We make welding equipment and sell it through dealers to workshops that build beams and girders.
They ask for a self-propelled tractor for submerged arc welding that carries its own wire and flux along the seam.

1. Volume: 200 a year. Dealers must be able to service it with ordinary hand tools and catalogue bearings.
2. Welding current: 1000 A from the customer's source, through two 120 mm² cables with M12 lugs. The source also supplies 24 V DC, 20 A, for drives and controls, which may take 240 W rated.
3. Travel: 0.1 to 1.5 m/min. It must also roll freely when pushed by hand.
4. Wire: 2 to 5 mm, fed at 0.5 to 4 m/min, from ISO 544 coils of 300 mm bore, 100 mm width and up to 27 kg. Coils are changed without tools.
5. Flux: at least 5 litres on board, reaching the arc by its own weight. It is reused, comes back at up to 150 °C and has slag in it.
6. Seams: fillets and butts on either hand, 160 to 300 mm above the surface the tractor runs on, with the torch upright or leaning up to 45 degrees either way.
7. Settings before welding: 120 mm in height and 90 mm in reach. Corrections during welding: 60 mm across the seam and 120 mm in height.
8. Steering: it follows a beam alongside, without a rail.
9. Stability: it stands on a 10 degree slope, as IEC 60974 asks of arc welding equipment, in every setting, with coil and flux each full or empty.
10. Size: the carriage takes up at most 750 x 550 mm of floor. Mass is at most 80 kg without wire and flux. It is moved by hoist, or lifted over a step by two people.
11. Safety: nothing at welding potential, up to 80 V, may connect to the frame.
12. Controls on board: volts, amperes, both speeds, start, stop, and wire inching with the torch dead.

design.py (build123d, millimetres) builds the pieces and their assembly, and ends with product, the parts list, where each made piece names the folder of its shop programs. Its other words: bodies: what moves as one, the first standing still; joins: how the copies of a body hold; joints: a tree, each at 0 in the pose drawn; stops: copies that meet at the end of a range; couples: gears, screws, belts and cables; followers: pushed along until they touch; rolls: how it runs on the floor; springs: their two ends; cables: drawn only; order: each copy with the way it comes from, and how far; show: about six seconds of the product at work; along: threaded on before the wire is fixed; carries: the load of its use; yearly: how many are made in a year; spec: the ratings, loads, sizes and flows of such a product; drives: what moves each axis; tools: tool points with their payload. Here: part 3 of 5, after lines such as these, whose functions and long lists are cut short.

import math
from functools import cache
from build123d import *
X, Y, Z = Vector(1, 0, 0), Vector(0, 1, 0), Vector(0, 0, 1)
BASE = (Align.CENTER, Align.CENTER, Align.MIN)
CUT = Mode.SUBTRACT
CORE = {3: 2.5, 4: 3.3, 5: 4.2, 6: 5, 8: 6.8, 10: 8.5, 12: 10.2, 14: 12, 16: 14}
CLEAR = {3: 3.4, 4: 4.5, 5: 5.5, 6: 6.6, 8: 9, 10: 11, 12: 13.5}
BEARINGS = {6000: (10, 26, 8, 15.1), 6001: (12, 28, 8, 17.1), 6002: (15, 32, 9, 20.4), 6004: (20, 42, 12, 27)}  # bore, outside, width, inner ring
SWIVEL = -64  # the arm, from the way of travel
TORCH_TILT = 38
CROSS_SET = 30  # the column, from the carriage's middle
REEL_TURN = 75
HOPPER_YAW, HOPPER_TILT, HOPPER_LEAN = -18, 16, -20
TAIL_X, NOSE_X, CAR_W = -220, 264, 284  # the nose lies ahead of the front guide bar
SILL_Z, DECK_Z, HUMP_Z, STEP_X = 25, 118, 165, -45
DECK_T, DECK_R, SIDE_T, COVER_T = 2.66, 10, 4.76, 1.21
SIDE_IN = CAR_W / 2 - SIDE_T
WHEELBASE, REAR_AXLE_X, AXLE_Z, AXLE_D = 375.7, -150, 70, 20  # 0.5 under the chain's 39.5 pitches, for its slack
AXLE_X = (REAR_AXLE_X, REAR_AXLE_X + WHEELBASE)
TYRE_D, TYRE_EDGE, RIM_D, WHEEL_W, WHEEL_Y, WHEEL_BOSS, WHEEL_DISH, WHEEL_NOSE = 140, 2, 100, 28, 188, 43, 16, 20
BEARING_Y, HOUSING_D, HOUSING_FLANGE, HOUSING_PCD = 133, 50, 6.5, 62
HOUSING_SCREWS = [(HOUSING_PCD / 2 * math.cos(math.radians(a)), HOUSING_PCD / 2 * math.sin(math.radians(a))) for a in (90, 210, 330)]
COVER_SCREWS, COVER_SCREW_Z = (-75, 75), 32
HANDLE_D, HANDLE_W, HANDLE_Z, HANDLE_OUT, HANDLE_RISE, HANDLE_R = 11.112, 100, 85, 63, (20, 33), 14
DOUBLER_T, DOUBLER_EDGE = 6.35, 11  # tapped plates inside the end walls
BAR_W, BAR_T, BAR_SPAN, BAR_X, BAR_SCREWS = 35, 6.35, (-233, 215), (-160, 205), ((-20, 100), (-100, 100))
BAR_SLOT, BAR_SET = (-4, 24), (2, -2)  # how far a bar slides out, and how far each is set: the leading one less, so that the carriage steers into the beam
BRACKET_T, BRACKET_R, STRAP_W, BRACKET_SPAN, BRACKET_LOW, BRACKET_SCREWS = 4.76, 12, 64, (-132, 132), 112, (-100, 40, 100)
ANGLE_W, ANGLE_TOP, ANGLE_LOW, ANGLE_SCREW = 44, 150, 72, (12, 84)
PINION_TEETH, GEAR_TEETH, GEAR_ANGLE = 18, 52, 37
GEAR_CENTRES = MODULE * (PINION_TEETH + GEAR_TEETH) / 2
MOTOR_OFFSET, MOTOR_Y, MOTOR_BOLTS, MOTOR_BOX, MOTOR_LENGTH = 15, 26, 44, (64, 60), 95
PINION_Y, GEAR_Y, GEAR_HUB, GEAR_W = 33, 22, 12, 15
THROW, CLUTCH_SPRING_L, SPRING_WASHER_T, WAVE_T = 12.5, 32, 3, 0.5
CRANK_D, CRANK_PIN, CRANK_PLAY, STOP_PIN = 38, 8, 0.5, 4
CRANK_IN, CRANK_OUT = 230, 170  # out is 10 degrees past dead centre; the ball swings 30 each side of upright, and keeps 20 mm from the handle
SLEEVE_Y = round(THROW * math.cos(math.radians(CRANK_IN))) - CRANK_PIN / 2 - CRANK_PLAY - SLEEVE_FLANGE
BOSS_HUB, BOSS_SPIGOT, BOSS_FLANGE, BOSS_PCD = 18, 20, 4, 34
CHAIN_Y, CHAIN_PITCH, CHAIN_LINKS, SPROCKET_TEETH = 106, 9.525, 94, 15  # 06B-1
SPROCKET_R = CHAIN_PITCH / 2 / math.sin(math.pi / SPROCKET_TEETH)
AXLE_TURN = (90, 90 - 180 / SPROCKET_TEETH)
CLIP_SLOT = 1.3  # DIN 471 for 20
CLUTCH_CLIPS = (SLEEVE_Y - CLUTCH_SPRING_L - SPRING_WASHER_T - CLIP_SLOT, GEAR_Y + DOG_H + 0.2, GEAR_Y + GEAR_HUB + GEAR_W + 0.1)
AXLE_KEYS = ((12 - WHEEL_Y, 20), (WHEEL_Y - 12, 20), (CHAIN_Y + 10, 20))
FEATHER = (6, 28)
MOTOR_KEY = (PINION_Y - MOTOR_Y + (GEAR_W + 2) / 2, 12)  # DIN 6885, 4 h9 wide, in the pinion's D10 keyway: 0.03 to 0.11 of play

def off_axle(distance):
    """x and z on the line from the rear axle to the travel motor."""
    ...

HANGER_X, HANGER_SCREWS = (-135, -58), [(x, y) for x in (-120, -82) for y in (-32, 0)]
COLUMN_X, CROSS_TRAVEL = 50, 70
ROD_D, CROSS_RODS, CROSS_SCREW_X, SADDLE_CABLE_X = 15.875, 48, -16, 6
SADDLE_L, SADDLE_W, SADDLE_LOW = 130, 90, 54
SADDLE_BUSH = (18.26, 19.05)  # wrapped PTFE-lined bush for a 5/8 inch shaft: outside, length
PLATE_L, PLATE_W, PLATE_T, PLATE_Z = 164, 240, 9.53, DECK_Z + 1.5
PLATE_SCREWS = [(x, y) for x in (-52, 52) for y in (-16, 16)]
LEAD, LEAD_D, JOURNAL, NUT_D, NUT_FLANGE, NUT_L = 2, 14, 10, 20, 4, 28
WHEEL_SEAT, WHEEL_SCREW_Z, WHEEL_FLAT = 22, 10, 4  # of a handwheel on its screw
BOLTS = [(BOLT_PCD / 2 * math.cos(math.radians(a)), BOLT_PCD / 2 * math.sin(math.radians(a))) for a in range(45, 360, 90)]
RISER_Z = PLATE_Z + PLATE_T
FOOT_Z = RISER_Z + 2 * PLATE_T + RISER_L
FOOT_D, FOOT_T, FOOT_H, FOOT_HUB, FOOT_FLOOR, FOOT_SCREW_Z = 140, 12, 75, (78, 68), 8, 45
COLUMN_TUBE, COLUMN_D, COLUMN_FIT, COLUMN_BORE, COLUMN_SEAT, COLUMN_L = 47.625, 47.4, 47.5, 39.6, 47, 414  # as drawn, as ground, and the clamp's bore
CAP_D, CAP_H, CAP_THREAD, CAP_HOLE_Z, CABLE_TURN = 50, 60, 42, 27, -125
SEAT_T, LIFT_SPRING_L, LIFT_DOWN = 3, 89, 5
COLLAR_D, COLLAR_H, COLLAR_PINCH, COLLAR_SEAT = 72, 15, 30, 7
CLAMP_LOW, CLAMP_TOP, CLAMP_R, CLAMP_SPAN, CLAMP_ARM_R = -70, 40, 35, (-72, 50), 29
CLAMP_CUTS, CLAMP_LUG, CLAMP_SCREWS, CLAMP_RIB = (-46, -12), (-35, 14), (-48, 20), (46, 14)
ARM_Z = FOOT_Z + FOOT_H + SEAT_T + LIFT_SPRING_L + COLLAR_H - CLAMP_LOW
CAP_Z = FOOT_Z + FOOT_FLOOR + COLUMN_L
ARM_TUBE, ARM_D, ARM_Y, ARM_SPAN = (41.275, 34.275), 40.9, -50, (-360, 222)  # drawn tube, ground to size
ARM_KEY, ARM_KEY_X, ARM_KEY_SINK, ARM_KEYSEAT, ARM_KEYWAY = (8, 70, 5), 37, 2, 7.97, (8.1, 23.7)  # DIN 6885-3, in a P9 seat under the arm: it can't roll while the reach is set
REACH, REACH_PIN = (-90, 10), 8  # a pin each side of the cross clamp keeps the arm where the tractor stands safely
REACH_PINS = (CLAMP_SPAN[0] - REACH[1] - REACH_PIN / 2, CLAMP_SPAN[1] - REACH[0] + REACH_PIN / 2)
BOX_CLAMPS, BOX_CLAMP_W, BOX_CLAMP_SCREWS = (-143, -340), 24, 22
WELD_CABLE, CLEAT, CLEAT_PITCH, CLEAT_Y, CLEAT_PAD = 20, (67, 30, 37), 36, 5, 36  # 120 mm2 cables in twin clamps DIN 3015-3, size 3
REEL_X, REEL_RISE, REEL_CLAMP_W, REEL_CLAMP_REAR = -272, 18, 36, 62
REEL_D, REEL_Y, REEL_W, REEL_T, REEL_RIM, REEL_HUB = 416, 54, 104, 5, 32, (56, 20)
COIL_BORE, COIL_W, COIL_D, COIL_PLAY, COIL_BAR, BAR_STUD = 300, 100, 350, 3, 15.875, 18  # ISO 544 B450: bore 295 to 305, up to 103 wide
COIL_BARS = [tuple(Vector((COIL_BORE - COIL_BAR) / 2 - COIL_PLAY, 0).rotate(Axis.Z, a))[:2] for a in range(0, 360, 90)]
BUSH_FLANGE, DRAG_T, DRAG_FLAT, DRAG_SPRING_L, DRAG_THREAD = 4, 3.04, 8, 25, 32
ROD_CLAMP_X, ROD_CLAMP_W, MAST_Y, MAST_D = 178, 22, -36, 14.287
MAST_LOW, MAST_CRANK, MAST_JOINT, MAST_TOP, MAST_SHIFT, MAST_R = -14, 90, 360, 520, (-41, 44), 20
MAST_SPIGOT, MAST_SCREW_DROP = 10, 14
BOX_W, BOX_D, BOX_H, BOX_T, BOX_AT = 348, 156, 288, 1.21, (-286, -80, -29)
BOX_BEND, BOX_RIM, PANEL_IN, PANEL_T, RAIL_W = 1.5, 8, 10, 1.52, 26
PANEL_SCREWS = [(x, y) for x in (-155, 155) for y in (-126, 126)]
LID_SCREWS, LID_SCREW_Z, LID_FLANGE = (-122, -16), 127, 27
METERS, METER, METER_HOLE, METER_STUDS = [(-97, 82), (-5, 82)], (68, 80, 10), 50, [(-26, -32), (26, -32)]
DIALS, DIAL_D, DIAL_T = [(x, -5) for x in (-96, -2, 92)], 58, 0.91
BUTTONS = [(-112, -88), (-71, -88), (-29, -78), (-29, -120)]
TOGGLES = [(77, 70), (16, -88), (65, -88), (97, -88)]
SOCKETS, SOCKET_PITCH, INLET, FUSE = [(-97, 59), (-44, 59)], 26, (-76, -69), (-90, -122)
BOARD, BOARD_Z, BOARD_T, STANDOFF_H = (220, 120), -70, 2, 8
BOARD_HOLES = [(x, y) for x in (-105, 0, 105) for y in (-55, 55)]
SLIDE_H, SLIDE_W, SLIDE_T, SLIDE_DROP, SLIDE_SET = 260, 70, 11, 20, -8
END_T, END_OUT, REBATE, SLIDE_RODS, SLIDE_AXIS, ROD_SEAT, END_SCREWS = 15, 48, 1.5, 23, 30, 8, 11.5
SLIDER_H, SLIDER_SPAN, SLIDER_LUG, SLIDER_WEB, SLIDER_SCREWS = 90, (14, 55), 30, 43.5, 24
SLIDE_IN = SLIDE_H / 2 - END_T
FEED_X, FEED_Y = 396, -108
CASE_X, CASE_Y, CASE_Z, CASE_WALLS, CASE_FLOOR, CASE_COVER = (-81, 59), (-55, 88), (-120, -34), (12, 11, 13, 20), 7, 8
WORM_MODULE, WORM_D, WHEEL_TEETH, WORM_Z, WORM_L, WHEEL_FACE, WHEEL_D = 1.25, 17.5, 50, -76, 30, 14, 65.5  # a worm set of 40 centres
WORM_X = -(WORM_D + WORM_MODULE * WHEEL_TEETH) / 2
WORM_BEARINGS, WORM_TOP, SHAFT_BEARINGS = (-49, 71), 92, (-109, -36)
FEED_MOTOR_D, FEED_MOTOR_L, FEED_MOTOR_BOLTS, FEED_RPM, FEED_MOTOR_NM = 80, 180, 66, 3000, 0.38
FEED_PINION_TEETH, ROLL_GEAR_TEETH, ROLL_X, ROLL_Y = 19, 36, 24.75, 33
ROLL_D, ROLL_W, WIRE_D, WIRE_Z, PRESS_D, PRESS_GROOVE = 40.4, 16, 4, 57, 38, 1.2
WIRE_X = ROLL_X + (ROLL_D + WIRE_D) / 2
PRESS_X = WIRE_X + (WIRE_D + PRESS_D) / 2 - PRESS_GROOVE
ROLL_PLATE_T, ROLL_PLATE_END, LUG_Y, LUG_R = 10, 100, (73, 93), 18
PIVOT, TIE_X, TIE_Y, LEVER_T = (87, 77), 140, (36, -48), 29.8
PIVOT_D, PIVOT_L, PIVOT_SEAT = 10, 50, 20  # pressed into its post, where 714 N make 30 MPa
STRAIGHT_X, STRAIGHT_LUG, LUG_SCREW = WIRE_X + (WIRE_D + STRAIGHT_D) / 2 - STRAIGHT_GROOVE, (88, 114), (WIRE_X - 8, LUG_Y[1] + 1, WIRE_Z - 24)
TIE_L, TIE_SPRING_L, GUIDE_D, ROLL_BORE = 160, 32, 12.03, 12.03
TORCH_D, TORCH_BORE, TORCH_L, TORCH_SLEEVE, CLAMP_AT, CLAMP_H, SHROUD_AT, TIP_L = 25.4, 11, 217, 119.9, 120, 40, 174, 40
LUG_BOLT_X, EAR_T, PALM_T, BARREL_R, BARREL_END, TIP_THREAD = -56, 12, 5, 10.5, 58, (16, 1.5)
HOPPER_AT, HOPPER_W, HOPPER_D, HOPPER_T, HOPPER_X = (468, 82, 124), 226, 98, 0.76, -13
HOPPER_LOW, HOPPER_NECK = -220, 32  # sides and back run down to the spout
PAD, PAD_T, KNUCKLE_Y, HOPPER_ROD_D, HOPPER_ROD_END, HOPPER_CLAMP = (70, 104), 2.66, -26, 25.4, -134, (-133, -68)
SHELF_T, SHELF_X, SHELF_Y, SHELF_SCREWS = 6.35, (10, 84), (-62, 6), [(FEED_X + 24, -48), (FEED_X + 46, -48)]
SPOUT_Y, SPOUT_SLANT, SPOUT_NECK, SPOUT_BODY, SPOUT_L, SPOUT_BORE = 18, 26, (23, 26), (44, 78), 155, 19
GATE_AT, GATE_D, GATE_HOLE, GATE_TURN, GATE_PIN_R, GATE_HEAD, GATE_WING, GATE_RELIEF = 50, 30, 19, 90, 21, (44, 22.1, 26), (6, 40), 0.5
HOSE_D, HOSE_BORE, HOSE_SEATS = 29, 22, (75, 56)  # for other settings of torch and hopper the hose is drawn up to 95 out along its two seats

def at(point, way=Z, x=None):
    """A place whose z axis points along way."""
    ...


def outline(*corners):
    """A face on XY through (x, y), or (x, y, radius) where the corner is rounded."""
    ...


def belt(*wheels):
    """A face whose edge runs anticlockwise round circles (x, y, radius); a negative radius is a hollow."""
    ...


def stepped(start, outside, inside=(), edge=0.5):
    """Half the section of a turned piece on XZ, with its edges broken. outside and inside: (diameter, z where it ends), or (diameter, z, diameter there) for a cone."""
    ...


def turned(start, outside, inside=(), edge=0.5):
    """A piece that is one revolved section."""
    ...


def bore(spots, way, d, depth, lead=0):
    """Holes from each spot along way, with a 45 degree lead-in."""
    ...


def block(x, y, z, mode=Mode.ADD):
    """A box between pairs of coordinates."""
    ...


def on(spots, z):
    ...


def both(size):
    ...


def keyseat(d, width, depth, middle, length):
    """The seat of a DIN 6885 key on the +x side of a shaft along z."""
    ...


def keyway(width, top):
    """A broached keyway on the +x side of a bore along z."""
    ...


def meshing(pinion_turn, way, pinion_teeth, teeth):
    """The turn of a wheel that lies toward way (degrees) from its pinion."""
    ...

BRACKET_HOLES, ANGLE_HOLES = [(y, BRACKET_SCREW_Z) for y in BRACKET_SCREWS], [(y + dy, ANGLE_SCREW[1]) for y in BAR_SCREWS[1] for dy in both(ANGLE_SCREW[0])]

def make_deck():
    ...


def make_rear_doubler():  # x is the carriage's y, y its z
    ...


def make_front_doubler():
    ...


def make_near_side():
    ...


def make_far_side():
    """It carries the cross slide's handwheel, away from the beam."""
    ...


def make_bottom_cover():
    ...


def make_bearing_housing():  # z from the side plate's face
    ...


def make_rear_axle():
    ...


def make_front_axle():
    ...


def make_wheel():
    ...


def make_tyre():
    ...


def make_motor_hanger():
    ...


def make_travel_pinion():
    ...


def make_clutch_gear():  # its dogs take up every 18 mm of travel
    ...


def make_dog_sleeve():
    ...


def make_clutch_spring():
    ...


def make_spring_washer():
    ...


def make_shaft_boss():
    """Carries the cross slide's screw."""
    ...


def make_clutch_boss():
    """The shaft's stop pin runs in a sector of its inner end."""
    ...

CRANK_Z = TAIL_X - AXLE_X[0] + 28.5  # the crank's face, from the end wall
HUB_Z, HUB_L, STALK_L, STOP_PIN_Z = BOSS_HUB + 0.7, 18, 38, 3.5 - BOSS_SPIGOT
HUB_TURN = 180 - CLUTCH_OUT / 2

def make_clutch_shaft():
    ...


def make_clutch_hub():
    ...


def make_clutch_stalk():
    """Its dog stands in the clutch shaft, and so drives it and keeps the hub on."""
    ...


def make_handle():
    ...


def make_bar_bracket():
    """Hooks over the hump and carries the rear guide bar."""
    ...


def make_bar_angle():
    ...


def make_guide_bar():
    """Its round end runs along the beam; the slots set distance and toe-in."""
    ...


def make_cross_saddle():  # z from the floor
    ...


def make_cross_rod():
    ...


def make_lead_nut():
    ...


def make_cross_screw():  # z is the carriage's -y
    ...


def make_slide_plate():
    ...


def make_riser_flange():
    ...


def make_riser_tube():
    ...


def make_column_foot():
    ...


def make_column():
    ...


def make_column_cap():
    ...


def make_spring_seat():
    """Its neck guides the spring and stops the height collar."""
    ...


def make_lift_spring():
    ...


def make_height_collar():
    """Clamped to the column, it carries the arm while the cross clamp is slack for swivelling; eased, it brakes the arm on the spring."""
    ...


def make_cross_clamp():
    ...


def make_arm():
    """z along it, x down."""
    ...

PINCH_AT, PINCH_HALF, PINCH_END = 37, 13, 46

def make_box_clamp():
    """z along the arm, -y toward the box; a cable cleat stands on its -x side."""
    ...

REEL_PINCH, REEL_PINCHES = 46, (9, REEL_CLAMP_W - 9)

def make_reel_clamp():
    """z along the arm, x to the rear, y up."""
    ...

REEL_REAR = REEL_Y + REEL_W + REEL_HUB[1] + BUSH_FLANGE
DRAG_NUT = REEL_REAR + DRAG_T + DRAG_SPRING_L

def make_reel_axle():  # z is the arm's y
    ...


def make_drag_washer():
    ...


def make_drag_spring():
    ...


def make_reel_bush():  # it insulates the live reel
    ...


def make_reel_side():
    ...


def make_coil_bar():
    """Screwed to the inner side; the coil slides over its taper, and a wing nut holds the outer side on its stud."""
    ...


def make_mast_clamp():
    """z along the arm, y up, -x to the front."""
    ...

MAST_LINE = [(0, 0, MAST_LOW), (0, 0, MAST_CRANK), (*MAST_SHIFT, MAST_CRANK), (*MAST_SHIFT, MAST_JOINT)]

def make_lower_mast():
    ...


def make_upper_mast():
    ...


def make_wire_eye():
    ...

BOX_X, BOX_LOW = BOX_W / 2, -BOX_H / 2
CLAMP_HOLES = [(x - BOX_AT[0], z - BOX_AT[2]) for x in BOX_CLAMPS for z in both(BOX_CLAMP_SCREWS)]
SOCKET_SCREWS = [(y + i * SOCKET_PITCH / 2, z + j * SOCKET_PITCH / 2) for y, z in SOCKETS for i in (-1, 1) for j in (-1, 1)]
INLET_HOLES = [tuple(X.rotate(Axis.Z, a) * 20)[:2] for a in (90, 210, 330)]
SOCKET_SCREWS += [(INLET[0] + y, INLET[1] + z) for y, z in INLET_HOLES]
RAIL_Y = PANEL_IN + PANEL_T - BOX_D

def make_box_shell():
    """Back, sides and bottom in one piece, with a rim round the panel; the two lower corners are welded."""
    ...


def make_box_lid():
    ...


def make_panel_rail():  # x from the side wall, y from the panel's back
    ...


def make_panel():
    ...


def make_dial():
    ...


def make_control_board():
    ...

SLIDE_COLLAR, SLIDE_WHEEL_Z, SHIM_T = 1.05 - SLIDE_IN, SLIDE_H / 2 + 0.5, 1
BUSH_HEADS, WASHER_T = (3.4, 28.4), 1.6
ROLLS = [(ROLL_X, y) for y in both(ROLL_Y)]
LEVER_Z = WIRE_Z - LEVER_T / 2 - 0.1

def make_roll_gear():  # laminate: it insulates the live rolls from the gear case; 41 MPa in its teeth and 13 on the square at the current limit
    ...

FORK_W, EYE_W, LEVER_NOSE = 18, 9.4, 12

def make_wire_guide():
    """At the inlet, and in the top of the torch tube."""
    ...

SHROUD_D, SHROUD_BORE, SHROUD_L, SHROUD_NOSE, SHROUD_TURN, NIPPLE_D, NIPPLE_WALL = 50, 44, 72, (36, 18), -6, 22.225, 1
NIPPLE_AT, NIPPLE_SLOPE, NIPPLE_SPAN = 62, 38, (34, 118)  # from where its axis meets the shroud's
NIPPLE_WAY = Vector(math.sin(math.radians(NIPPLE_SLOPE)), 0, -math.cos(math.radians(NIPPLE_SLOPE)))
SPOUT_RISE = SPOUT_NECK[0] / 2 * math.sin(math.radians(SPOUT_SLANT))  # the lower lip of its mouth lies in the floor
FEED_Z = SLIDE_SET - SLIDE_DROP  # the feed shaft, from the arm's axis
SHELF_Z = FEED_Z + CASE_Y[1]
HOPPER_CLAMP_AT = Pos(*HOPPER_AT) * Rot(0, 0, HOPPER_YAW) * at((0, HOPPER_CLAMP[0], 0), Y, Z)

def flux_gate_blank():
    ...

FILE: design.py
def make_flux_gate():  # a plug with a wing; a flat meets the stop pin at open and at shut, where it laps the bore by 3 mm
    flat = GATE_PIN_R * math.cos(math.radians(GATE_TURN / 2)) - STOP_PIN / 2
    with BuildPart() as gate:
        add(flux_gate_blank())
        bore([(-GATE_D / 2, 0, 0)], X, GATE_HOLE, GATE_D)
        for s in (-1, 1):
            block(both(30), (s * GATE_WING[0] / 2, s * 30), (GATE_HEAD[2], GATE_WING[1]), CUT)
        with Locations(Rot(0, 0, -GATE_TURN / 2)):
            block((flat, 30), both(30), (GATE_HEAD[1] - GATE_RELIEF, GATE_WING[1]), CUT)
    return gate.part


# ======================================================================== standard parts
HEADS = {"ISO4762": {5: (8.5, 5, 4), 6: (10, 6, 5), 8: (13, 8, 6), 10: (16, 10, 8)}, "ISO7380": {5: (9.5, 2.75, 3), 6: (10.5, 3.3, 4), 8: (14, 4.4, 5)},
         "ISO10642": {5: (11.2, 3.1, 3), 6: (13.44, 3.72, 4), 8: (17.92, 4.96, 5)}, "ISO4017": {6: (10, 4, 0), 8: (13, 5.3, 0), 10: (16, 6.4, 0), 12: (18, 7.5, 0)},
         "ISO7045": {2.9: (5.5, 2.4, 0), 3: (5.6, 2.4, 0), 4: (8, 3.1, 0)}, "ISO4026": {5: (5, 0, 2.5), 6: (6, 0, 3), 8: (8, 0, 4)}}  # across, high, key


def hexagon(across, z0, z1, mode=Mode.ADD):
    extrude(Plane.XY.offset(z0) * outline(*[(across / math.sqrt(3) * math.cos(k * math.pi / 3), across / math.sqrt(3) * math.sin(k * math.pi / 3)) for k in range(6)]), z1 - z0, dir=Z, mode=mode)


@cache
def screw(norm, d, length):
    across, high, key = HEADS[norm][d]
    shank = [(d - 1.2, 0.6 - length, d)]
    head = {"ISO4762": [(d, 0), (across, high - 0.5), (across, high, across - 1)], "ISO10642": [(d, -high), (d, 0, across)], "ISO4017": [(d, 0)], "ISO4026": [(d, 0)]}
    dome = [(d, 0), (across, high * 0.3), (across, high * 0.7, across * 0.8), (across * 0.8, high, across * 0.52)]
    top = 0 if norm == "ISO10642" else high
    with BuildPart() as part:
        revolve(stepped(-length, shank + head.get(norm, dome), edge=0), Axis.Z)
        if norm == "ISO4017":
            hexagon(across, 0, high)
        elif key:
            hexagon(key, top - 0.55 * (high or d * 0.6), top, CUT)
        else:
            block(both(d * 0.45), both(0.4), (high * 0.45, high), CUT)
            block(both(0.4), both(d * 0.45), (high * 0.45, high), CUT)
    return part.part


@cache
def nut(d, across, high):
    with BuildPart() as part:
        hexagon(across, 0, high)
        bore([(0, 0, 0)], Z, d, high)
    return part.part


@cache
def ring(inside, outside, high, edge=0):
    """A washer, a bearing's ring or a seal."""
    return turned(0, [(outside, high)], [(inside, high)], edge)


def inner_ring(number):
    d, _, width, shoulder = BEARINGS[number]
    return ring(d, shoulder, width, 0.3)


def outer_ring(number):
    _, d, width, shoulder = BEARINGS[number]
    return ring(shoulder + 0.1, d, width, 0.3)


@cache
def dowel(d, length):
    return turned(0, [(d, length)], edge=0.4)


@cache
def key(size, length, high=None):
    """DIN 6885 A; x from the floor of its seat."""
    with BuildPart() as part:
        with BuildSketch(Plane.YZ):
            SlotOverall(length, size, rotation=90)
        extrude(amount=high or size)
    return part.part


CIRCLIPS = {12: (1, 3.3, 1.8, 1.7, 3.4, 11.5, 3.3), 15: (1, 3.6, 2.2, 1.7, 3.4, 14.3, 3.3), 20: (1.2, 4, 2.6, 2, 4, 19, 3.6), 30: (1.5, 5, 3.5, 2, 4, 28.6, 4.2)}


@cache
def circlip(shaft):  # DIN 471
    thick, lug, back, hole, wide, groove, gap = CIRCLIPS[shaft]
    inner, across = groove / 2, (gap + wide) / 2
    with BuildPart() as clip:
        with BuildSketch() as flat:
            with Locations((0, 0.2 * back)):
                Circle(inner + 0.8 * back)
            with Locations((-across, -0.6 * inner), (across, -0.6 * inner)):
                Rectangle(wide, inner + lug, align=(Align.CENTER, Align.MAX))
            Circle(inner + lug, mode=Mode.INTERSECT)
            Circle(inner, mode=CUT)
            Rectangle(gap, inner + 2 * lug, align=(Align.CENTER, Align.MAX), mode=CUT)
            fillet(flat.vertices(), 0.15 * back)
            down = math.sqrt((inner + lug - hole) ** 2 - across ** 2)
            with Locations((-across, -down), (across, -down)):
                Circle(hole / 2, mode=CUT)
        extrude(amount=thick)
    return clip.part


def make_shaft_seal():  # 15 x 26 x 7, its air side on z = 0
    r, h, w = 7.5, 5.5, 7
    case = [(0.93, 0), (1, 0.1), (1, 0.9), (0.93, 1), (0.76, 1), (0.72, 0.95), (0.72, 0.28)]
    lip = [(0.3, 0.28), (0.25, 0.42), (0.3, 0.56), (0.3, 0.76), (0.36, 0.8), (0.36, 0.88), (0.3, 0.95), (0.23, 0.95), (0, 0.72), (0.205, 0.28), (0.22, 0)]
    with BuildPart() as seal:
        with BuildSketch(Plane.XZ):
            add(outline(*[(r + a * h, b * w) for a, b in case], *[(r + a * w, b * w) for a, b in lip]))
            with Locations((r + 0.34 * w, 0.66 * w)):
                Circle(0.07 * w)
        revolve(axis=Axis.Z)
    return seal.part


def make_slide_bush():  # 10 x 12 x 12, under its flange at z = 0
    with BuildPart() as bush:
        revolve(Plane.XZ * outline((5, -11), (6 - 0.6 * math.tan(math.radians(20)), -11), (6, -10.4), (6, 0), (9, 0), (9, 1), (5, 1, 0.9)), Axis.Z)
    return bush.part


def make_sprocket():
    with BuildPart() as sprocket:
        revolve(stepped(-2.65, [(49.7, 2.65), (34, 22.35)], [(AXLE_D, 22.35)]), Axis.Z)
        gap = belt((SPROCKET_R, 0, 3.25), (SPROCKET_R + 5, -4.2, 1), (SPROCKET_R + 5, 4.2, 1))
        for k in range(SPROCKET_TEETH):
            extrude(Rot(0, 0, 360 * k / SPROCKET_TEETH) * gap, 2.65, both=True, mode=CUT)
        keyway(6, 12.8)
        bore([(0, 0, 12.5)], Y, 6, 18)
    return sprocket.part

def make_chain():
    run = (CHAIN_LINKS - SPROCKET_TEETH) / 2
    half = [Vector(k * WHEELBASE / run, SPROCKET_R) if k < run else Vector(WHEELBASE, 0) + Vector(0, SPROCKET_R).rotate(Axis.Z, (run - k) * 360 / SPROCKET_TEETH) for k in range(CHAIN_LINKS // 2)]
    with BuildPart() as chain:
        with BuildSketch(Plane.XY.offset(2.9), Plane.XY.offset(-5.4)):
            with Locations((WHEELBASE / 2, 0)):
                SlotCenterToCenter(WHEELBASE, 2 * SPROCKET_R + 8.2)
                SlotCenterToCenter(WHEELBASE, 2 * SPROCKET_R - 8.2, mode=CUT)
        extrude(amount=2.5)
        with Locations(*half, *[Vector(WHEELBASE, 0) - p for p in half]):
            Cylinder(3.15, 13.5)
    return chain.part


TRAVEL_MOTOR_HOLES = [(MOTOR_OFFSET + i, j) for i in both(MOTOR_BOLTS / 2) for j in both(MOTOR_BOLTS / 2)]


def make_travel_motor():
    side, deep = MOTOR_BOX
    with BuildPart() as motor:
        with BuildSketch():
            with Locations((MOTOR_OFFSET, 0)):
                RectangleRounded(side, side, 8)
        extrude(amount=-deep)
        with Locations((MOTOR_OFFSET, 0, -deep - MOTOR_LENGTH)):
            Cylinder(30, MOTOR_LENGTH, align=BASE)
        Cylinder(12, 4, align=BASE)
        bore([(0, 0, 4)], -Z, 15.06, 24.1)
        bore(on(TRAVEL_MOTOR_HOLES, 0), -Z, 5, 12)
    return motor.part


def make_travel_motor_shaft():
    seat = PINION_Y - MOTOR_Y
    clip = seat + GEAR_W + 2
    with BuildPart() as shaft:
        revolve(stepped(-20, [(15, seat), (12, clip), (11.5, clip + 1.1), (12, clip + 4)], edge=0.3), Axis.Z)
        keyseat(12, 4, 2.5, *MOTOR_KEY)
    return shaft.part


def make_feed_motor_flange():
    spigot = WORM_BEARINGS[1] + BEARINGS[6002][2] - CASE_Y[1]
    with BuildPart() as flange:
        with BuildSketch():
            RectangleRounded(84, 84, 9)
        extrude(amount=10)
        revolve(stepped(spigot, [(31.95, 0), (FEED_MOTOR_D + 1, 20)], edge=0.5), Axis.Z)
        bore([(0, 0, spigot)], Z, 26, 16)
        bore([(0, 0, 0)], Z, 12.06, 20)
        bore([(i, j, 0) for i in both(FEED_MOTOR_BOLTS / 2) for j in both(FEED_MOTOR_BOLTS / 2)], Z, CLEAR[6], 10)
    return flange.part


def make_feed_motor_can():
    with BuildPart() as can:
        revolve(stepped(20, [(FEED_MOTOR_D, FEED_MOTOR_L - 32)], [(51, FEED_MOTOR_L - 32)]), Axis.Z)
        with Locations(*[at((0, FEED_MOTOR_D / 2 - 1, z), Y) for z in (52, 92)]):  # the magnets' screws
            Cylinder(4.5, 3, align=BASE)
    return can.part


def make_feed_motor_cap():
    with BuildPart() as cap:
        revolve(stepped(FEED_MOTOR_L - 32, [(FEED_MOTOR_D + 4, FEED_MOTOR_L), (26, FEED_MOTOR_L + 6)], [(12.06, FEED_MOTOR_L - 10), (0, FEED_MOTOR_L + 6)], 2), Axis.Z)
        with Locations(*[(x, 0, FEED_MOTOR_L) for x in both(31)]):  # the heads of its tie screws
            Cone(4.5, 3.5, 3, align=BASE)
    return cap.part


def make_feed_motor_rotor():
    tongue = WORM_TOP - CASE_Y[1]
    with BuildPart() as rotor:
        revolve(stepped(tongue + 0.5, [(12, 20.2), (50, FEED_MOTOR_L - 32.2), (12, FEED_MOTOR_L - 12)]), Axis.Z)
        block(both(2), both(4.5), (tongue - 6.5, tongue + 0.5))
    return rotor.part


def star(across, z0, z1, lobes):
    """The lobed grip of a knob."""
    wheels = [(reach * math.cos(k * math.pi / lobes), reach * math.sin(k * math.pi / lobes), r) for k, (reach, r) in enumerate([(across * 0.41, across * 0.09), (across * 0.5, -across * 0.08)] * lobes)]
    extrude(Plane.XY.offset(z0) * belt(*wheels), z1 - z0, dir=Z)


def make_handwheel():
    with BuildPart() as wheel:
        revolve(stepped(0, [(24, 24), (24, 26, 40), (40, 39)], [(JOURNAL, WHEEL_SEAT + 2), (0, 39)]), Axis.Z)
        star(63, 26, 38, 7)
        bore([(0, 0, WHEEL_SCREW_Z)], X, 5, 13)
    return wheel.part


def make_star_knob():
    with BuildPart() as knob:
        revolve(stepped(-20, [(8, 0), (14, 13), (22, 26)]), Axis.Z)
        star(40, 13, 25, 7)
    return knob.part


def make_reel_nut():
    with BuildPart() as knob:
        revolve(stepped(0, [(32, 26)]), Axis.Z)
        star(63, 12, 25, 7)
        bore([(0, 0, 0)], Z, 12, 26)
    return knob.part


def make_wing_nut():  # DIN 315 M8
    with BuildPart() as part:
        for side in (-1, 1):
            with BuildSketch(Plane.XZ):
                with Locations((side * 13.5, 14)):
                    Circle(6)
                with Locations((side * 4.94, 5)):
                    Circle(3.6)
                make_hull()
            extrude(amount=1.4, both=True)
        fillet(part.edges().group_by(Axis.Y)[0] + part.edges().group_by(Axis.Y)[-1], 0.84)
        Cone(8, 6.5, 10, align=BASE)
        bore([(0, 0, 0)], Z, 8, 20)
    return part.part


def make_wing_screw():  # DIN 316 M6 x 16
    with BuildPart() as part:
        revolve(stepped(-16, [(4.8, -15.4, 6), (6, 0), (13, 8, 11)], edge=0), Axis.Z)
        for side in (-1, 1):
            extrude(Plane.XZ * belt((side * 3, 4.4, 2.8), (side * 11, 11.5, 5.5)), 1.5, both=True)
    return part.part


def make_dog_screw():  # ISO 4028 M6 x 10
    with BuildPart() as part:
        revolve(stepped(-10, [(4, -7), (6, 0)], edge=0.2), Axis.Z)
        hexagon(3, -3, 0, CUT)
    return part.part


def make_grease_nipple():  # DIN 71412 A, M6
    with BuildPart() as nipple:
        revolve(stepped(-5.5, [(4.8, -4.9, 6), (6, 3), (6, 4.4, 4.9), (4.9, 5.8), (4.9, 6.8, 6.5), (6.5, 7.9), (6.5, 10.5, 3.2)], edge=0), Axis.Z)
        with BuildSketch():
            RegularPolygon(3.5, 6, major_radius=False, rotation=30)
        extrude(amount=3)
        bore([(0, 0, -5.5)], Z, 2.5, 8.5)
        bore([(0, 0, 10.5)], -Z, 2, 0.5)
        with Locations((0, 0, 9.6)):  # the ball that closes it
            Sphere(0.9)
    return nipple.part


def make_cable_cleat():
    with BuildPart() as cleat:
        with BuildSketch():
            RectangleRounded(*CLEAT[:2], 4)
        extrude(amount=CLEAT[2])
        for s in (-1, 1):
            bore([(s * CLEAT_PITCH / 2, -CLEAT[1] / 2, CLEAT[2] / 2)], Y, WELD_CABLE, CLEAT[1])
            block((s * CLEAT_PITCH / 2, s * CLEAT[0]), both(CLEAT[1]), [CLEAT[2] / 2 + z for z in both(0.4)], CUT)
        bore([(0, 0, 0)], Z, CLEAR[8], CLEAT[2])
    return cleat.part


def make_clamping_lever():
    with BuildPart() as handle:
        revolve(stepped(-25, [(8, 0), (16, 8), (22, 31, 19)]), Axis.Z)
        extrude(Plane.XZ * belt((4, 22, 7), (88, 39, 4)), 5, both=True)
    return handle.part


def make_ball_knob():
    with BuildPart() as ball:
        with Locations((0, 0, 8)):
            Sphere(10)
        block(both(11), both(11), (-3, 0), CUT)
        bore([(0, 0, 0)], Z, 6, 11)
    return ball.part


def make_lifting_eye():  # DIN 580 M12
    with BuildPart() as eye:
        revolve(stepped(-20.5, [(12, 0), (30, 3), (30, 10, 18)]), Axis.Z)
        with Locations(at((0, 0, 26), Y, Z) * Rot(0, 0, 30)):
            Torus(21, 6)
    return eye.part


def make_swing_bolt():  # DIN 444 M8
    with BuildPart() as bolt:
        Cylinder(4, TIE_L, align=BASE)
        with Locations(at((0, 0, 0), X)):
            Cylinder(9, 9)
            Cylinder(4.03, 9, mode=CUT)
    return bolt.part


def make_pivot_pin():  # ISO 8735, from its tapped end
    return turned(-PIVOT_L, [(PIVOT_D, 0)], [(0, -16), (CORE[6], -10), (6, 0)])


def grooved_roller(inside, outside, width, groove):
    return turned(-width / 2, [(outside, -1.6), (outside, -0.5, outside - 2 * groove), (outside - 2 * groove, 0.5), (outside - 2 * groove, 1.6, outside), (outside, width / 2)], [(inside, width / 2)], 0.2)


def make_hose_clip():
    with BuildPart() as clip:
        with BuildSketch():
            Circle(HOSE_D / 2 + 1)
            with Locations(*[Rot(0, 0, a) * Pos(HOSE_D / 2 + 4, 0) for a in (150, 210)]):  # its ears
                Rectangle(8, 1.3)
            Circle(HOSE_D / 2 - 0.3, mode=CUT)
        extrude(amount=12)
    return clip.part


def make_cable_lug():
    with BuildPart() as lug:
        extrude(outline((-15, -14, 13), (26, -14), (26, 14), (-15, 14, 13)), PALM_T)
        with Locations(at((22, 0, BARREL_R), X)):
            Cylinder(BARREL_R, BARREL_END - 22, align=BASE)
        bore([(0, 0, 0)], Z, 13, PALM_T)
    return lug.part


def make_meter():
    with BuildPart() as meter:
        block(both(METER[0] / 2), both(METER[1] / 2), (0, 5))
        with Locations((0, 0, -32)):
            Cylinder(METER_HOLE / 2, 32, align=BASE)
        with Locations(*on(METER_STUDS, -10), (-12, 0, -42), (12, 0, -42)):  # its studs and terminals
            Cylinder(1.5, 10, align=BASE)
    return meter.part


def make_meter_glass():
    with BuildPart() as glass:
        block(both(METER[0] / 2), both(METER[1] / 2), (5, METER[2]))
        block(both(METER[0] / 2 - 1.5), both(METER[1] / 2 - 1.5), (5, METER[2] - 1.5), CUT)
        with Locations((0, -27, METER[2])):  # its zero screw
            Cylinder(3, 1, align=BASE)
            Box(6, 0.8, 1, align=BASE, mode=CUT)
    return glass.part


def make_meter_pointer():
    with BuildPart() as pointer:
        with BuildSketch(Plane.XY.offset(5)):
            with Locations((0, -20)):
                Circle(43)
                Circle(42.2, mode=CUT)
            add(outline((0, -20), (35, 30), (-35, 30)), mode=Mode.INTERSECT)
            with Locations(*[Pos(0, -20) * Rot(0, 0, a) * Pos(0, 45) for a in range(-30, 31, 10)]):
                Rectangle(0.8, 5)
            with Locations(Pos(0, -20) * Rot(0, 0, 25) * Pos(0, 22)):
                Rectangle(1, 44)
            with Locations((0, -20)):
                RectangleRounded(24, 8, 2)
        extrude(amount=1)
    return pointer.part


def make_dial_knob():
    with BuildPart() as knob:
        revolve(stepped(0, [(38, 3), (38, 6, 29), (27, 25), (21, 26)], [(16, 5.5), (0, 26)]), Axis.Z)  # with its cap
        star(32, 6, 24, 7)
        bore([(0, 0, 0)], Z, 5.95, 22)
    return knob.part


def make_contact_block():
    with BuildPart() as contacts:
        revolve(stepped(-8, [(29, 0)], [(22, 0)]), Axis.Z)
        block(both(14.5), both(18), (-50, -8))
        bore([(0, 0, 0)], -Z, 22, 16)
    return contacts.part


def make_toggle():
    with BuildPart() as toggle:
        block(both(9.5), both(14.5), (-20, 0))
        Cylinder(6, 12, align=BASE)
        with Locations((0, 0, 8)):
            Cone(2, 3, 22, align=BASE)
        with Locations(*[(x, y, -24) for x in both(5.25) for y in (-9.5, 0, 9.5)]):
            Box(6.3, 0.8, 8)
    return toggle.part


def make_socket():
    with BuildPart() as socket:
        with BuildSketch():
            RectangleRounded(34, 34, 4)
        extrude(amount=3)
        revolve(stepped(-12, [(22, 0), (24, 20)]), Axis.Z)
        bore([(i, j, 0) for i in both(SOCKET_PITCH / 2) for j in both(SOCKET_PITCH / 2)], Z, 3.2, 3)
    return socket.part


def make_control_socket():
    with BuildPart() as socket:
        revolve(stepped(-14, [(28, 0), (48, 3), (30, 18)]), Axis.Z)
        bore(on(INLET_HOLES, 0), Z, 3.2, 3)
    return socket.part


PLUG_L, INLET_PLUG_L = 78, 66


def make_plug():
    with BuildPart() as plug:
        revolve(stepped(8, [(31, 26), (24, 30), (28, 52), (22, 56), (26, 66), (17, PLUG_L)], [(24, 20), (0, PLUG_L)], 1), Axis.Z)
        block(both(16), both(5), (PLUG_L - 10, PLUG_L - 1))  # its cable clamp
        with Locations(*[at((x, 0, PLUG_L - 5.5), Y) for x in both(12.5)]):  # and the clamp's screws
            Cylinder(2.8, 14)
        with BuildSketch(Plane.XY.offset(10)):  # the coupling ring's grip
            with PolarLocations(16, 18):
                Circle(1.2)
        extrude(amount=14, mode=CUT)
    return plug.part


# ======================================================================== places
CAR = Pos(-COLUMN_X, -CROSS_SET, 0)
AXLES = [CAR * at((x, 0, AXLE_Z), Y, X) * Rot(0, 0, turn) for x, turn in zip(AXLE_X, AXLE_TURN)]
FLIP = Rot(180, 0, 0)
AXLE_ENDS = [shaft * end for shaft in AXLES for end in (FLIP, Location())]
HOUSINGS = [CAR * at((x, s * CAR_W / 2, AXLE_Z), s * Y, -s * X) for x in AXLE_X for s in (-1, 1)]
MOTOR_X, MOTOR_Z = off_axle(GEAR_CENTRES)
MOTOR_AXIS = CAR * at((MOTOR_X, MOTOR_Y, MOTOR_Z), Y, X)
TRAVEL_MOTOR = MOTOR_AXIS * Rot(0, 0, -GEAR_ANGLE)
MOTOR_SHAFT = MOTOR_AXIS * Rot(0, 0, meshing(AXLE_TURN[0], -GEAR_ANGLE, GEAR_TEETH, PINION_TEETH))
CLUTCH = CAR * at((TAIL_X, 0, AXLE_Z), -X, Y)
CRANK, CLUTCH_HUB = CLUTCH * Rot(0, 0, CRANK_IN), CLUTCH * Pos(0, 0, HUB_Z) * Rot(0, 0, HUB_TURN)
STALK = CLUTCH_HUB * at((0, 0, HUB_L / 2), Y)
CROSS_SCREW = CAR * at((COLUMN_X + CROSS_SCREW_X, 0, AXLE_Z), -Y, Z)
CROSS_BOSS = CAR * at((COLUMN_X + CROSS_SCREW_X, CAR_W / 2, AXLE_Z), Y, Z)
HANDLES = [CAR * Pos(x, 0, HANDLE_Z) * Rot(0, 0, turn) for x, turn in ((TAIL_X, 180), (NOSE_X, 0))]
BARS = [CAR * Pos(BAR_X[0], 0, HUMP_Z + BRACKET_T), CAR * Pos(BAR_X[1], 0, ANGLE_TOP)]
BAR_SEATS = [place * Pos(0, y, BAR_T) for place, spots in zip(BARS, BAR_SCREWS) for y in spots]
CAP = Pos(0, 0, CAP_Z) * Rot(0, 0, CABLE_TURN)
ARM = Rot(0, 0, SWIVEL) * Pos(0, 0, ARM_Z)
COLLAR = ARM * Pos(0, 0, CLAMP_LOW - COLLAR_H) * Rot(0, 0, -45)
BOX_CLAMPS_AT = [ARM * at((x - BOX_CLAMP_W / 2, ARM_Y, 0), X, -Z) for x in BOX_CLAMPS]
CLEATS = [ARM * at((x, ARM_Y + CLEAT_Y, CLEAT_PAD), Z, Y) for x in BOX_CLAMPS]
CABLE_TIES = [ARM * at(p, way, Y.cross(way)) for p, way in (((-10, -118, -255), Z), ((-6, -118, -195), Vector(1, 0, 9)), ((4, -118, -115), Vector(1, 0, 9)))]
REEL_CLAMP = ARM * at((REEL_X - REEL_CLAMP_W / 2, ARM_Y, 0), X, Y)
REEL = ARM * at((REEL_X, 0, REEL_RISE), Y, X) * Rot(0, 0, -REEL_TURN)
REEL_SIDES = [REEL * Pos(0, 0, REEL_Y) * FLIP, REEL * Pos(0, 0, REEL_Y + REEL_W)]
SHAFT_ENDS = [end * Pos(0, 0, WHEEL_Y + WHEEL_NOSE) for end in AXLE_ENDS]
MAST_CLAMP = ARM * at((ROD_CLAMP_X - ROD_CLAMP_W / 2, ARM_Y, 0), X, Y)
MAST = ARM * Pos(ROD_CLAMP_X, ARM_Y + MAST_Y - 1, 0)
BOX = ARM * Pos(*BOX_AT)
PANEL = BOX * at((0, PANEL_IN - BOX_D, 0), -Y, X)
BOX_SIDE = BOX * at((BOX_X, 0, 0), X, Y)
PCB = BOX * at((0, -STANDOFF_H, BOARD_Z), -Y, X)
SLIDE = ARM * Pos(ARM_SPAN[1], ARM_Y, -SLIDE_DROP)
SLEEVE = ARM * at((ARM_SPAN[1], ARM_Y, 0), -X, Z)
SLIDE_ENDS = [SLIDE * end * Pos(0, 0, SLIDE_IN) for end in (Location(), FLIP)]
SLIDER = SLIDE * Pos(0, 0, SLIDE_SET)
HANDWHEELS = [CROSS_BOSS * Pos(0, 0, BOSS_HUB + 0.2), *[end * Pos(SLIDE_AXIS, 0, SLIDE_WHEEL_Z - SLIDE_IN) * Rot(0, 0, turn) for end, turn in zip(SLIDE_ENDS, (-90, 90))]]
STUB = SLIDER * at((SLIDER_SPAN[1], 0, 0), X, Y)
FEED = ARM * at((FEED_X, FEED_Y, FEED_Z), -Y, X)
WORM = FEED * at((WORM_X, 0, WORM_Z), Y, X)
FEED_MOTOR = WORM * Pos(0, 0, CASE_Y[1])
HEAD = FEED * Rot(0, 0, -TORCH_TILT)
ROLL_SHAFTS = [HEAD * Pos(x, y) * Rot(0, 0, meshing(TORCH_TILT, math.degrees(math.atan2(y, x)), FEED_PINION_TEETH, ROLL_GEAR_TEETH)) for x, y in ROLLS]
PRESS_ROLLS = [HEAD * Pos(PRESS_X, y, WIRE_Z) for y in both(ROLL_Y)]
PIVOT_ENDS = [HEAD * Pos(PIVOT[0], y, LEVER_Z + PIVOT_L - PIVOT_SEAT) for y in both(PIVOT[1])]
STRAIGHTENER = HEAD * at((STRAIGHT_X, 0, WIRE_Z), X, Z)
TIE = HEAD * at((TIE_X, TIE_Y[0], WIRE_Z), -Y, Z)
CUP_Z = TIE_Y[0] - TIE_Y[1] + LEVER_NOSE
TORCH = HEAD * at((WIRE_X, -LUG_Y[1], WIRE_Z), -Y, -Z)
CABLE_CLAMP = TORCH * Pos(0, 0, CLAMP_AT + CLAMP_H) * Rot(0, 180, 0)
LUG_WAY = Vector(0, -math.cos(math.radians(TORCH_TILT)), -math.sin(math.radians(TORCH_TILT)))
LUGS = [CABLE_CLAMP * at((s * EAR_T / 2, LUG_BOLT_X, CLAMP_H / 2), s * X, LUG_WAY) for s in (1, -1)]
SHROUD = TORCH * Pos(0, 0, SHROUD_AT) * Rot(0, 0, SHROUD_TURN)
NIPPLE = SHROUD * at((0, 0, NIPPLE_AT), NIPPLE_WAY, NIPPLE_WAY.cross(Y))
HOPPER = ARM * Pos(*HOPPER_AT) * Rot(0, 0, HOPPER_YAW) * Rot(0, HOPPER_TILT, 0)
LEANING = HOPPER * Pos(0, KNUCKLE_Y, 0) * Rot(HOPPER_LEAN, 0, 0) * Pos(0, -KNUCKLE_Y, 0)
BIN = LEANING * Pos(HOPPER_X, HOPPER_D / 2, 0)
SPOUT = BIN * at((0, SPOUT_Y - HOPPER_D / 2, HOPPER_LOW + SPOUT_RISE), -Z.rotate(Axis.X, -SPOUT_SLANT), X)
GATE = SPOUT * at((0, 0, GATE_AT), X, Z)
HOSE_ENDS = [SPOUT * Pos(0, 0, SPOUT_L), NIPPLE * Pos(0, 0, NIPPLE_SPAN[1]) * Rot(0, 0, 90)]
HOSE_LIPS = [place * Pos(0, 0, -seat) for place, seat in zip(HOSE_ENDS, HOSE_SEATS)]
HOPPER_GRIP, HOPPER_SEAT = ARM * HOPPER_CLAMP_AT, ARM * Pos(FEED_X, 0, SHELF_Z + SHELF_T)

if __name__ == "__main__":
    housing, wheel, tyre = make_bearing_housing(), make_wheel(), make_tyre()
    handwheel, lead_nut, guide = make_handwheel(), make_lead_nut(), make_wire_guide()
    sprocket, reel_side, roll_gear, wing_nut = make_sprocket(), make_reel_side(), make_roll_gear(), make_wing_nut()
    barrel = turned(-14, [(22, 0), (29.5, 11)], [(0, 2), (22.6, 11)], 1)
    button = turned(2, [(22.5, 14)], edge=1)
    assembly = Compound(children=[
        CAR * make_deck(),  # Deck-1
        CAR * at((0, -SIDE_IN, 0), -Y, X) * make_near_side(),  # Near side-1
        CAR * at((0, CAR_W / 2, 0), -Y, X) * make_far_side(),  # Far side-1
        CAR * at((TAIL_X + DECK_T, 0, 0), X, Y) * make_rear_doubler(),  # Rear doubler-1
        CAR * at((NOSE_X - DECK_T - DOUBLER_T, 0, 0), X, Y) * make_front_doubler(),  # Front doubler-1
        CAR * make_bottom_cover(),  # Bottom cover-1
        *[CAR * at((x, s * (CAR_W / 2 + COVER_T), COVER_SCREW_Z), s * Y) * screw("ISO7045", 4, 6) for s in (-1, 1) for x in COVER_SCREWS],  # Cover screw
        *[place * housing for place in HOUSINGS],  # Bearing housing
        *[place * Pos(x, y, HOUSING_FLANGE) * screw("ISO7380", 5, 12) for place in HOUSINGS for x, y in HOUSING_SCREWS],  # Housing screw
        *[end * Pos(0, 0, BEARING_Y) * outer_ring(6004) for end in AXLE_ENDS],  # Axle bearing outer
        *[end * Pos(0, 0, BEARING_Y) * inner_ring(6004) for end in AXLE_ENDS],  # Axle bearing inner
        AXLES[0] * make_rear_axle(),  # Rear axle-1
        AXLES[1] * make_front_axle(),  # Front axle-1
        *[end * Pos(0, 0, BEARING_Y - 1.2) * circlip(20) for end in AXLE_ENDS],  # Axle circlip
        *[AXLES[0] * Pos(0, 0, y + 0.1) * circlip(20) for y in CLUTCH_CLIPS],  # Axle circlip
        *[shaft * Pos(AXLE_D / 2 - 3.5, 0, y) * key(6, length) for shaft in AXLES for y, length in AXLE_KEYS],  # Axle key
        AXLES[0] * Pos(AXLE_D / 2 - 3.5, 0, FEATHER[0]) * key(6, FEATHER[1]),  # Feather key-1
        *[end * Pos(0, 0, WHEEL_Y) * wheel for end in AXLE_ENDS],  # Wheel
        *[end * Pos(0, 0, WHEEL_Y) * tyre for end in AXLE_ENDS],  # Tyre
        *[place * ring(8.4, 24, 2) for place in SHAFT_ENDS],  # End washer
        *[place * Pos(0, 0, 2) * ring(8.4, 16, WAVE_T) for place in SHAFT_ENDS],  # End lock washer
        *[place * Pos(0, 0, 2 + WAVE_T) * screw("ISO4017", 8, 16) for place in SHAFT_ENDS],  # End screw
        *[shaft * Pos(0, 0, CHAIN_Y) * sprocket for shaft in AXLES],  # Sprocket
        *[shaft * at((0, AXLE_D / 2 + 6, CHAIN_Y + 12.5), Y) * screw("ISO4026", 6, 6) for shaft in AXLES],  # Sprocket screw
        CAR * at((AXLE_X[0], CHAIN_Y, AXLE_Z), Y, X) * make_chain(),  # Chain-1
        CAR * make_motor_hanger(),  # Motor hanger-1
        *[CAR * Pos(x, y, HUMP_Z) * screw("ISO4762", 5, 8) for x, y in HANGER_SCREWS],  # Hanger screw
        TRAVEL_MOTOR * make_travel_motor(),  # Travel motor-1
        MOTOR_SHAFT * make_travel_motor_shaft(),  # Travel motor shaft-1
        MOTOR_SHAFT * Pos(3.5, 0, MOTOR_KEY[0]) * key(4, MOTOR_KEY[1]),  # Motor key-1
        *[TRAVEL_MOTOR * Pos(x, y, SIDE_T) * screw("ISO7380", 5, 12) for x, y in TRAVEL_MOTOR_HOLES],  # Travel motor screw
        MOTOR_SHAFT * Pos(0, 0, PINION_Y - MOTOR_Y) * make_travel_pinion(),  # Travel pinion-1
        MOTOR_SHAFT * Pos(0, 0, PINION_Y - MOTOR_Y + GEAR_W + 2) * circlip(12),  # Small circlip-1
        AXLES[0] * Pos(0, 0, GEAR_Y) * make_clutch_gear(),  # Clutch gear-1
        AXLES[0] * Pos(0, 0, SLEEVE_Y) * make_dog_sleeve(),  # Dog sleeve-1
        AXLES[0] * Pos(0, 0, SLEEVE_Y - CLUTCH_SPRING_L) * make_clutch_spring(),  # Clutch spring-1
        AXLES[0] * Pos(0, 0, CLUTCH_CLIPS[0] + CLIP_SLOT) * make_spring_washer(),  # Spring washer-1
        CLUTCH * make_clutch_boss(),  # Clutch boss-1
        CROSS_BOSS * make_shaft_boss(),  # Shaft boss-1
        *[CLUTCH * Pos(x, 0, BOSS_FLANGE) * screw("ISO7380", 5, 12) for x in both(BOSS_PCD / 2)],  # Clutch boss screw
        *[CROSS_BOSS * Pos(x, 0, BOSS_FLANGE) * screw("ISO7380", 5, 10) for x in both(BOSS_PCD / 2)],  # Cross boss screw
        CRANK * make_clutch_shaft(),  # Clutch shaft-1
        CRANK * Pos(THROW, 0, CRANK_Z - 7.5) * dowel(CRANK_PIN, 20),  # Clutch pin-1
        CRANK * at((-4.2, 0, STOP_PIN_Z), X) * dowel(STOP_PIN, 14),  # Stop pin-1
        CLUTCH * Pos(0, 0, BOSS_HUB + 0.1) * ring(10.5, 20, WAVE_T),  # Wave washer-1
        CLUTCH_HUB * make_clutch_hub(),  # Clutch hub-1
        STALK * Pos(0, 0, -0.015) * make_clutch_stalk(),  # Clutch stalk-1
        STALK * Pos(0, 0, STALK_L - 10) * make_ball_knob(),  # Ball knob-1
        *[place * make_handle() for place in HANDLES],  # Handle
        *[place * at((-DECK_T - DOUBLER_T, y, 0), -X) * screw("ISO4017", 6, 20) for place in HANDLES for y in both(HANDLE_W / 2)],  # Handle screw
        CAR * make_bar_bracket(),  # Bar bracket-1
        *[CAR * Pos(0, y, 0) * make_bar_angle() for y in BAR_SCREWS[1]],  # Bar angle
        *[CAR * at((TAIL_X - BRACKET_T, y, z), -X) * screw("ISO7380", 6, 14) for y, z in BRACKET_HOLES],  # Bracket screw
        *[CAR * at((NOSE_X + BRACKET_T, y, z), X) * screw("ISO7380", 6, 14) for y, z in ANGLE_HOLES],  # Bracket screw
        *[place * Pos(0, -out, 0) * make_guide_bar() for place, out in zip(BARS, BAR_SET)],  # Guide bar
        *[place * ring(6.4, 12, WASHER_T) for place in BAR_SEATS],  # Bar washer
        *[place * Pos(0, 0, WASHER_T) * screw("ISO7380", 6, 14) for place in BAR_SEATS],  # Bar screw
        Location() * make_cross_saddle(),  # Cross saddle-1
        *[at((x, s * (SADDLE_W / 2 - 1), AXLE_Z), -s * Y) * ring(ROD_D + 0.05, *SADDLE_BUSH, 0.3) for s in (-1, 1) for x in both(CROSS_RODS)],  # Saddle bush
        *[CAR * at((COLUMN_X + x, 0, AXLE_Z), Y) * make_cross_rod() for x in both(CROSS_RODS)],  # Cross rod
        *[CAR * at((COLUMN_X + x, s * CAR_W / 2, AXLE_Z), s * Y) * screw("ISO7380", 8, 20) for s in (-1, 1) for x in both(CROSS_RODS)],  # Rod screw
        at((CROSS_SCREW_X, SADDLE_W / 2, AXLE_Z), -Y) * lead_nut,  # Lead nut-1
        CROSS_SCREW * make_cross_screw(),  # Cross screw-1
        *[place * handwheel for place in HANDWHEELS],  # Handwheel
        *[place * at((WHEEL_FLAT + 6, 0, WHEEL_SCREW_Z), X) * screw("ISO4026", 5, 6) for place in HANDWHEELS],  # Handwheel screw
        Pos(0, 0, PLATE_Z) * make_slide_plate(),  # Slide plate-1
        *[Pos(x, y, RISER_Z - 0.14) * screw("ISO10642", 8, 25) for x, y in PLATE_SCREWS],  # Plate screw
        *[Pos(0, 0, z) * make_riser_flange() for z in (RISER_Z, FOOT_Z - PLATE_T)],  # Riser flange
        Pos(0, 0, RISER_Z + PLATE_T) * make_riser_tube(),  # Riser tube-1

        *[Pos(x, y, RISER_Z + PLATE_T) * ring(10.5, 20, 2) for x, y in BOLTS],  # Riser washer
        *[Pos(x, y, RISER_Z + PLATE_T + 2) * screw("ISO4017", 10, 20) for x, y in BOLTS],  # Riser bolt
        Pos(0, 0, FOOT_Z) * make_column_foot(),  # Column foot-1
        *[Pos(x, y, FOOT_Z + FOOT_T) * screw("ISO4762", 10, 35) for x, y in BOLTS],  # Foot bolt
        *[at((x, y, FOOT_Z - PLATE_T), -Z) * nut(10, 16, 8.4) for x, y in BOLTS],  # Foot nut
        at((0, -COLUMN_SEAT / 2 - 10.025, FOOT_Z + FOOT_SCREW_Z), -Y) * screw("ISO4026", 8, 10),  # Foot screw-1
        Pos(0, 0, FOOT_Z + FOOT_FLOOR) * make_column(),  # Column-1
        CAP * make_column_cap(),  # Column cap-1
        CAP * at((CAP_D / 2, 0, CAP_HOLE_Z), X) * turned(-9, [(12, 0), (16, 3)], [(7.2, 3)], 0.8),  # Grommet-1
        Pos(0, 0, CAP_Z + CAP_H) * Rot(0, 0, -20) * make_lifting_eye(),  # Lifting eye-1
        Pos(0, 0, FOOT_Z + FOOT_H) * make_spring_seat(),  # Spring seat-1
        Pos(0, 0, FOOT_Z + FOOT_H + SEAT_T) * make_lift_spring(),  # Lift spring-1
        COLLAR * make_height_collar(),  # Height collar-1
        COLLAR * at((COLLAR_SEAT, COLLAR_PINCH, COLLAR_H / 2), X) * screw("ISO4762", 6, 20),  # Collar screw-1
        ARM * make_cross_clamp(),  # Cross clamp-1
        *[ARM * at((CLAMP_RIB[0] - 7, CLAMP_RIB[1], z), Y) * screw("ISO4762", 8, 30) for z in CLAMP_SCREWS],  # Column clamp screw
        ARM * Pos(sum(CLAMP_CUTS) / 2, ARM_Y + CLAMP_LUG[0], CLAMP_LUG[1] - 1) * screw("ISO4762", 8, 25),  # Pinch screw-1
        ARM * at((0, ARM_Y, 0), X, -Z) * make_arm(),  # Arm-1
        ARM * at((ARM_KEY_X, ARM_Y, ARM_KEY_SINK - ARM_D / 2), X, -Z) * key(*ARM_KEY),  # Arm key-1
        *[ARM * at((x, ARM_Y, ARM_D / 2 - 0.5), -Z) * dowel(REACH_PIN, 50) for x in REACH_PINS],  # Reach pin
        *[place * make_box_clamp() for place in BOX_CLAMPS_AT],  # Box clamp
        *[place * at((PINCH_HALF, PINCH_AT, BOX_CLAMP_W / 2), X) * screw("ISO4762", 8, 25) for place in BOX_CLAMPS_AT],  # Pinch screw
        *[place * make_cable_cleat() for place in CLEATS],  # Cable cleat
        *[place * Pos(0, 0, CLEAT[2]) * screw("ISO4017", 8, 50) for place in CLEATS],  # Cleat screw
        REEL_CLAMP * make_reel_clamp(),  # Reel clamp-1
        *[REEL_CLAMP * at((PINCH_HALF, REEL_PINCH, z), X) * screw("ISO4762", 8, 25) for z in REEL_PINCHES],  # Pinch screw
        REEL * make_reel_axle(),  # Reel axle-1
        *[place * reel_side for place in REEL_SIDES],  # Reel side
        *[place * Pos(0, 0, REEL_HUB[1]) * make_reel_bush() for place in REEL_SIDES],  # Reel bush
        *[REEL * Pos(x, y, REEL_Y) * make_coil_bar() for x, y in COIL_BARS],  # Coil bar
        *[REEL_SIDES[0] * Pos(x, y, REEL_T) * screw("ISO7380", 8, 20) for x, y in COIL_BARS],  # Reel screw
        *[REEL_SIDES[1] * Pos(x, y, REEL_T) * wing_nut for x, y in COIL_BARS],  # Wing nut
        REEL * Pos(-COIL_PLAY, COIL_PLAY, REEL_Y) * ring(COIL_BORE + 0.1, COIL_D, COIL_W, 3),  # Wire coil-1
        REEL * Pos(0, 0, REEL_REAR) * make_drag_washer(),  # Drag washer-1
        REEL * Pos(0, 0, REEL_REAR + DRAG_T) * make_drag_spring(),  # Drag spring-1
        REEL * Pos(0, 0, DRAG_NUT) * make_reel_nut(),  # Reel nut-1
        MAST_CLAMP * make_mast_clamp(),  # Mast clamp-1
        MAST_CLAMP * at((0, ARM_D / 2 + 8, ROD_CLAMP_W / 2), Y) * screw("ISO4026", 8, 8),  # Mast clamp screw-1
        MAST * at((0, -MAST_D / 2 - 6, MAST_LOW + 9), -Y) * screw("ISO4026", 6, 6),  # Mast screw-1
        MAST * make_lower_mast(),  # Lower mast-1
        MAST * Pos(*MAST_LINE[-1]) * make_upper_mast(),  # Upper mast-1
        MAST * Pos(*MAST_LINE[-1]) * at((0, -MAST_D / 2, -MAST_SCREW_DROP), -Y) * screw("ISO4762", 5, 10),  # Mast joint screw-1
        MAST * Pos(*MAST_SHIFT, MAST_TOP) * make_wire_eye(),  # Wire eye-1
        BOX * make_box_shell(),  # Box shell-1
        *[BOX * at((x, -BOX_T, z), -Y) * screw("ISO7380", 6, 12) for x, z in CLAMP_HOLES],  # Box screw
        *[BOX * Rot(0, turn, 0) * Pos(BOX_T - BOX_X, RAIL_Y, 0) * make_panel_rail() for turn in (0, 180)],  # Panel rail
        BOX * make_box_lid(),  # Box lid-1
        *[BOX * at((x, RAIL_Y + BOX_T, z), Y) * turned(-0.9, [(5.4, 0), (7.9, 2)], [(4, 2)], 0) for x, z in PANEL_SCREWS],  # Clinch nut
        *[BOX * at((s * (BOX_X - 2 * BOX_T - 0.1), y, LID_SCREW_Z), -s * X) * turned(-0.9, [(5.4, 0), (7.9, 2)], [(4, 2)], 0) for s in (-1, 1) for y in LID_SCREWS],  # Clinch nut
        *[PANEL * Pos(x, y) * screw("ISO7045", 4, 8) for x, y in PANEL_SCREWS],  # Panel screw
        *[BOX * at((s * BOX_X, y, LID_SCREW_Z), s * X) * screw("ISO7045", 4, 8) for s in (-1, 1) for y in LID_SCREWS],  # Panel screw
        PCB * make_control_board(),  # Control board-1
        *[PCB * Pos(x, y, -STANDOFF_H) * ring(3, 4.2, STANDOFF_H) for x, y in BOARD_HOLES],  # Standoff
        *[PCB * Pos(x, y, BOARD_T) * screw("ISO7045", 3, 6) for x, y in BOARD_HOLES],  # Board screw
        PANEL * make_panel(),  # Panel-1
        *[PANEL * Pos(x, y) * make_meter() for x, y in METERS],  # Meter
        *[PANEL * Pos(x, y) * make_meter_glass() for x, y in METERS],  # Meter glass
        *[PANEL * Pos(x, y) * make_meter_pointer() for x, y in METERS],  # Meter pointer
        *[PANEL * at((x + i, y + j, -PANEL_T), -Z) * nut(3, 5.5, 2.4) for x, y in METERS for i, j in METER_STUDS],  # Meter nut
        *[PANEL * Pos(x, y) * make_dial() for x, y in DIALS],  # Dial
        *[PANEL * Pos(x, y, -PANEL_T) * turned(-10, [(24, 0), (8, 8), (6, 24)]) for x, y in DIALS],  # Potentiometer
        *[PANEL * Pos(x, y, DIAL_T) * nut(8, 11, 2.5) for x, y in DIALS],  # Potentiometer nut
        *[PANEL * Pos(x, y, DIAL_T + 0.6) * make_dial_knob() for x, y in DIALS],  # Dial knob
        *[PANEL * Pos(x, y) * barrel for x, y in BUTTONS],  # Button barrel
        *[PANEL * Pos(x, y) * button for x, y in BUTTONS[:2]],  # Inching button
        PANEL * Pos(*BUTTONS[2]) * button,  # Stop button-1
        PANEL * Pos(*BUTTONS[3]) * button,  # Start button-1
        *[PANEL * Pos(x, y, -PANEL_T) * make_contact_block() for x, y in BUTTONS],  # Contact block
        *[PANEL * Pos(x, y, -PANEL_T) * make_toggle() for x, y in TOGGLES],  # Toggle switch
        *[PANEL * Pos(x, y) * nut(12, 15, 2.5) for x, y in TOGGLES],  # Panel nut
        *[BOX_SIDE * Pos(y, z) * make_socket() for y, z in SOCKETS],  # Motor socket
        *[BOX_SIDE * Pos(y, z, 3) * screw("ISO7045", 2.9, 9.5) for y, z in SOCKET_SCREWS],  # Socket screw
        *[BOX_SIDE * Pos(y, z) * make_plug() for y, z in SOCKETS],  # Motor plug
        BOX_SIDE * Pos(*INLET) * make_control_socket(),  # Control socket-1
        BOX_SIDE * Pos(*INLET) * turned(6, [(38, 22), (32, 48), (32, 56, 20), (20, INLET_PLUG_L)], [(30, 18), (0, INLET_PLUG_L)], 1),  # Control plug-1
        BOX_SIDE * Pos(*FUSE) * turned(-34, [(9, -12), (12, 0), (20, 4), (16, 15)], edge=0.8),  # Fuse holder-1
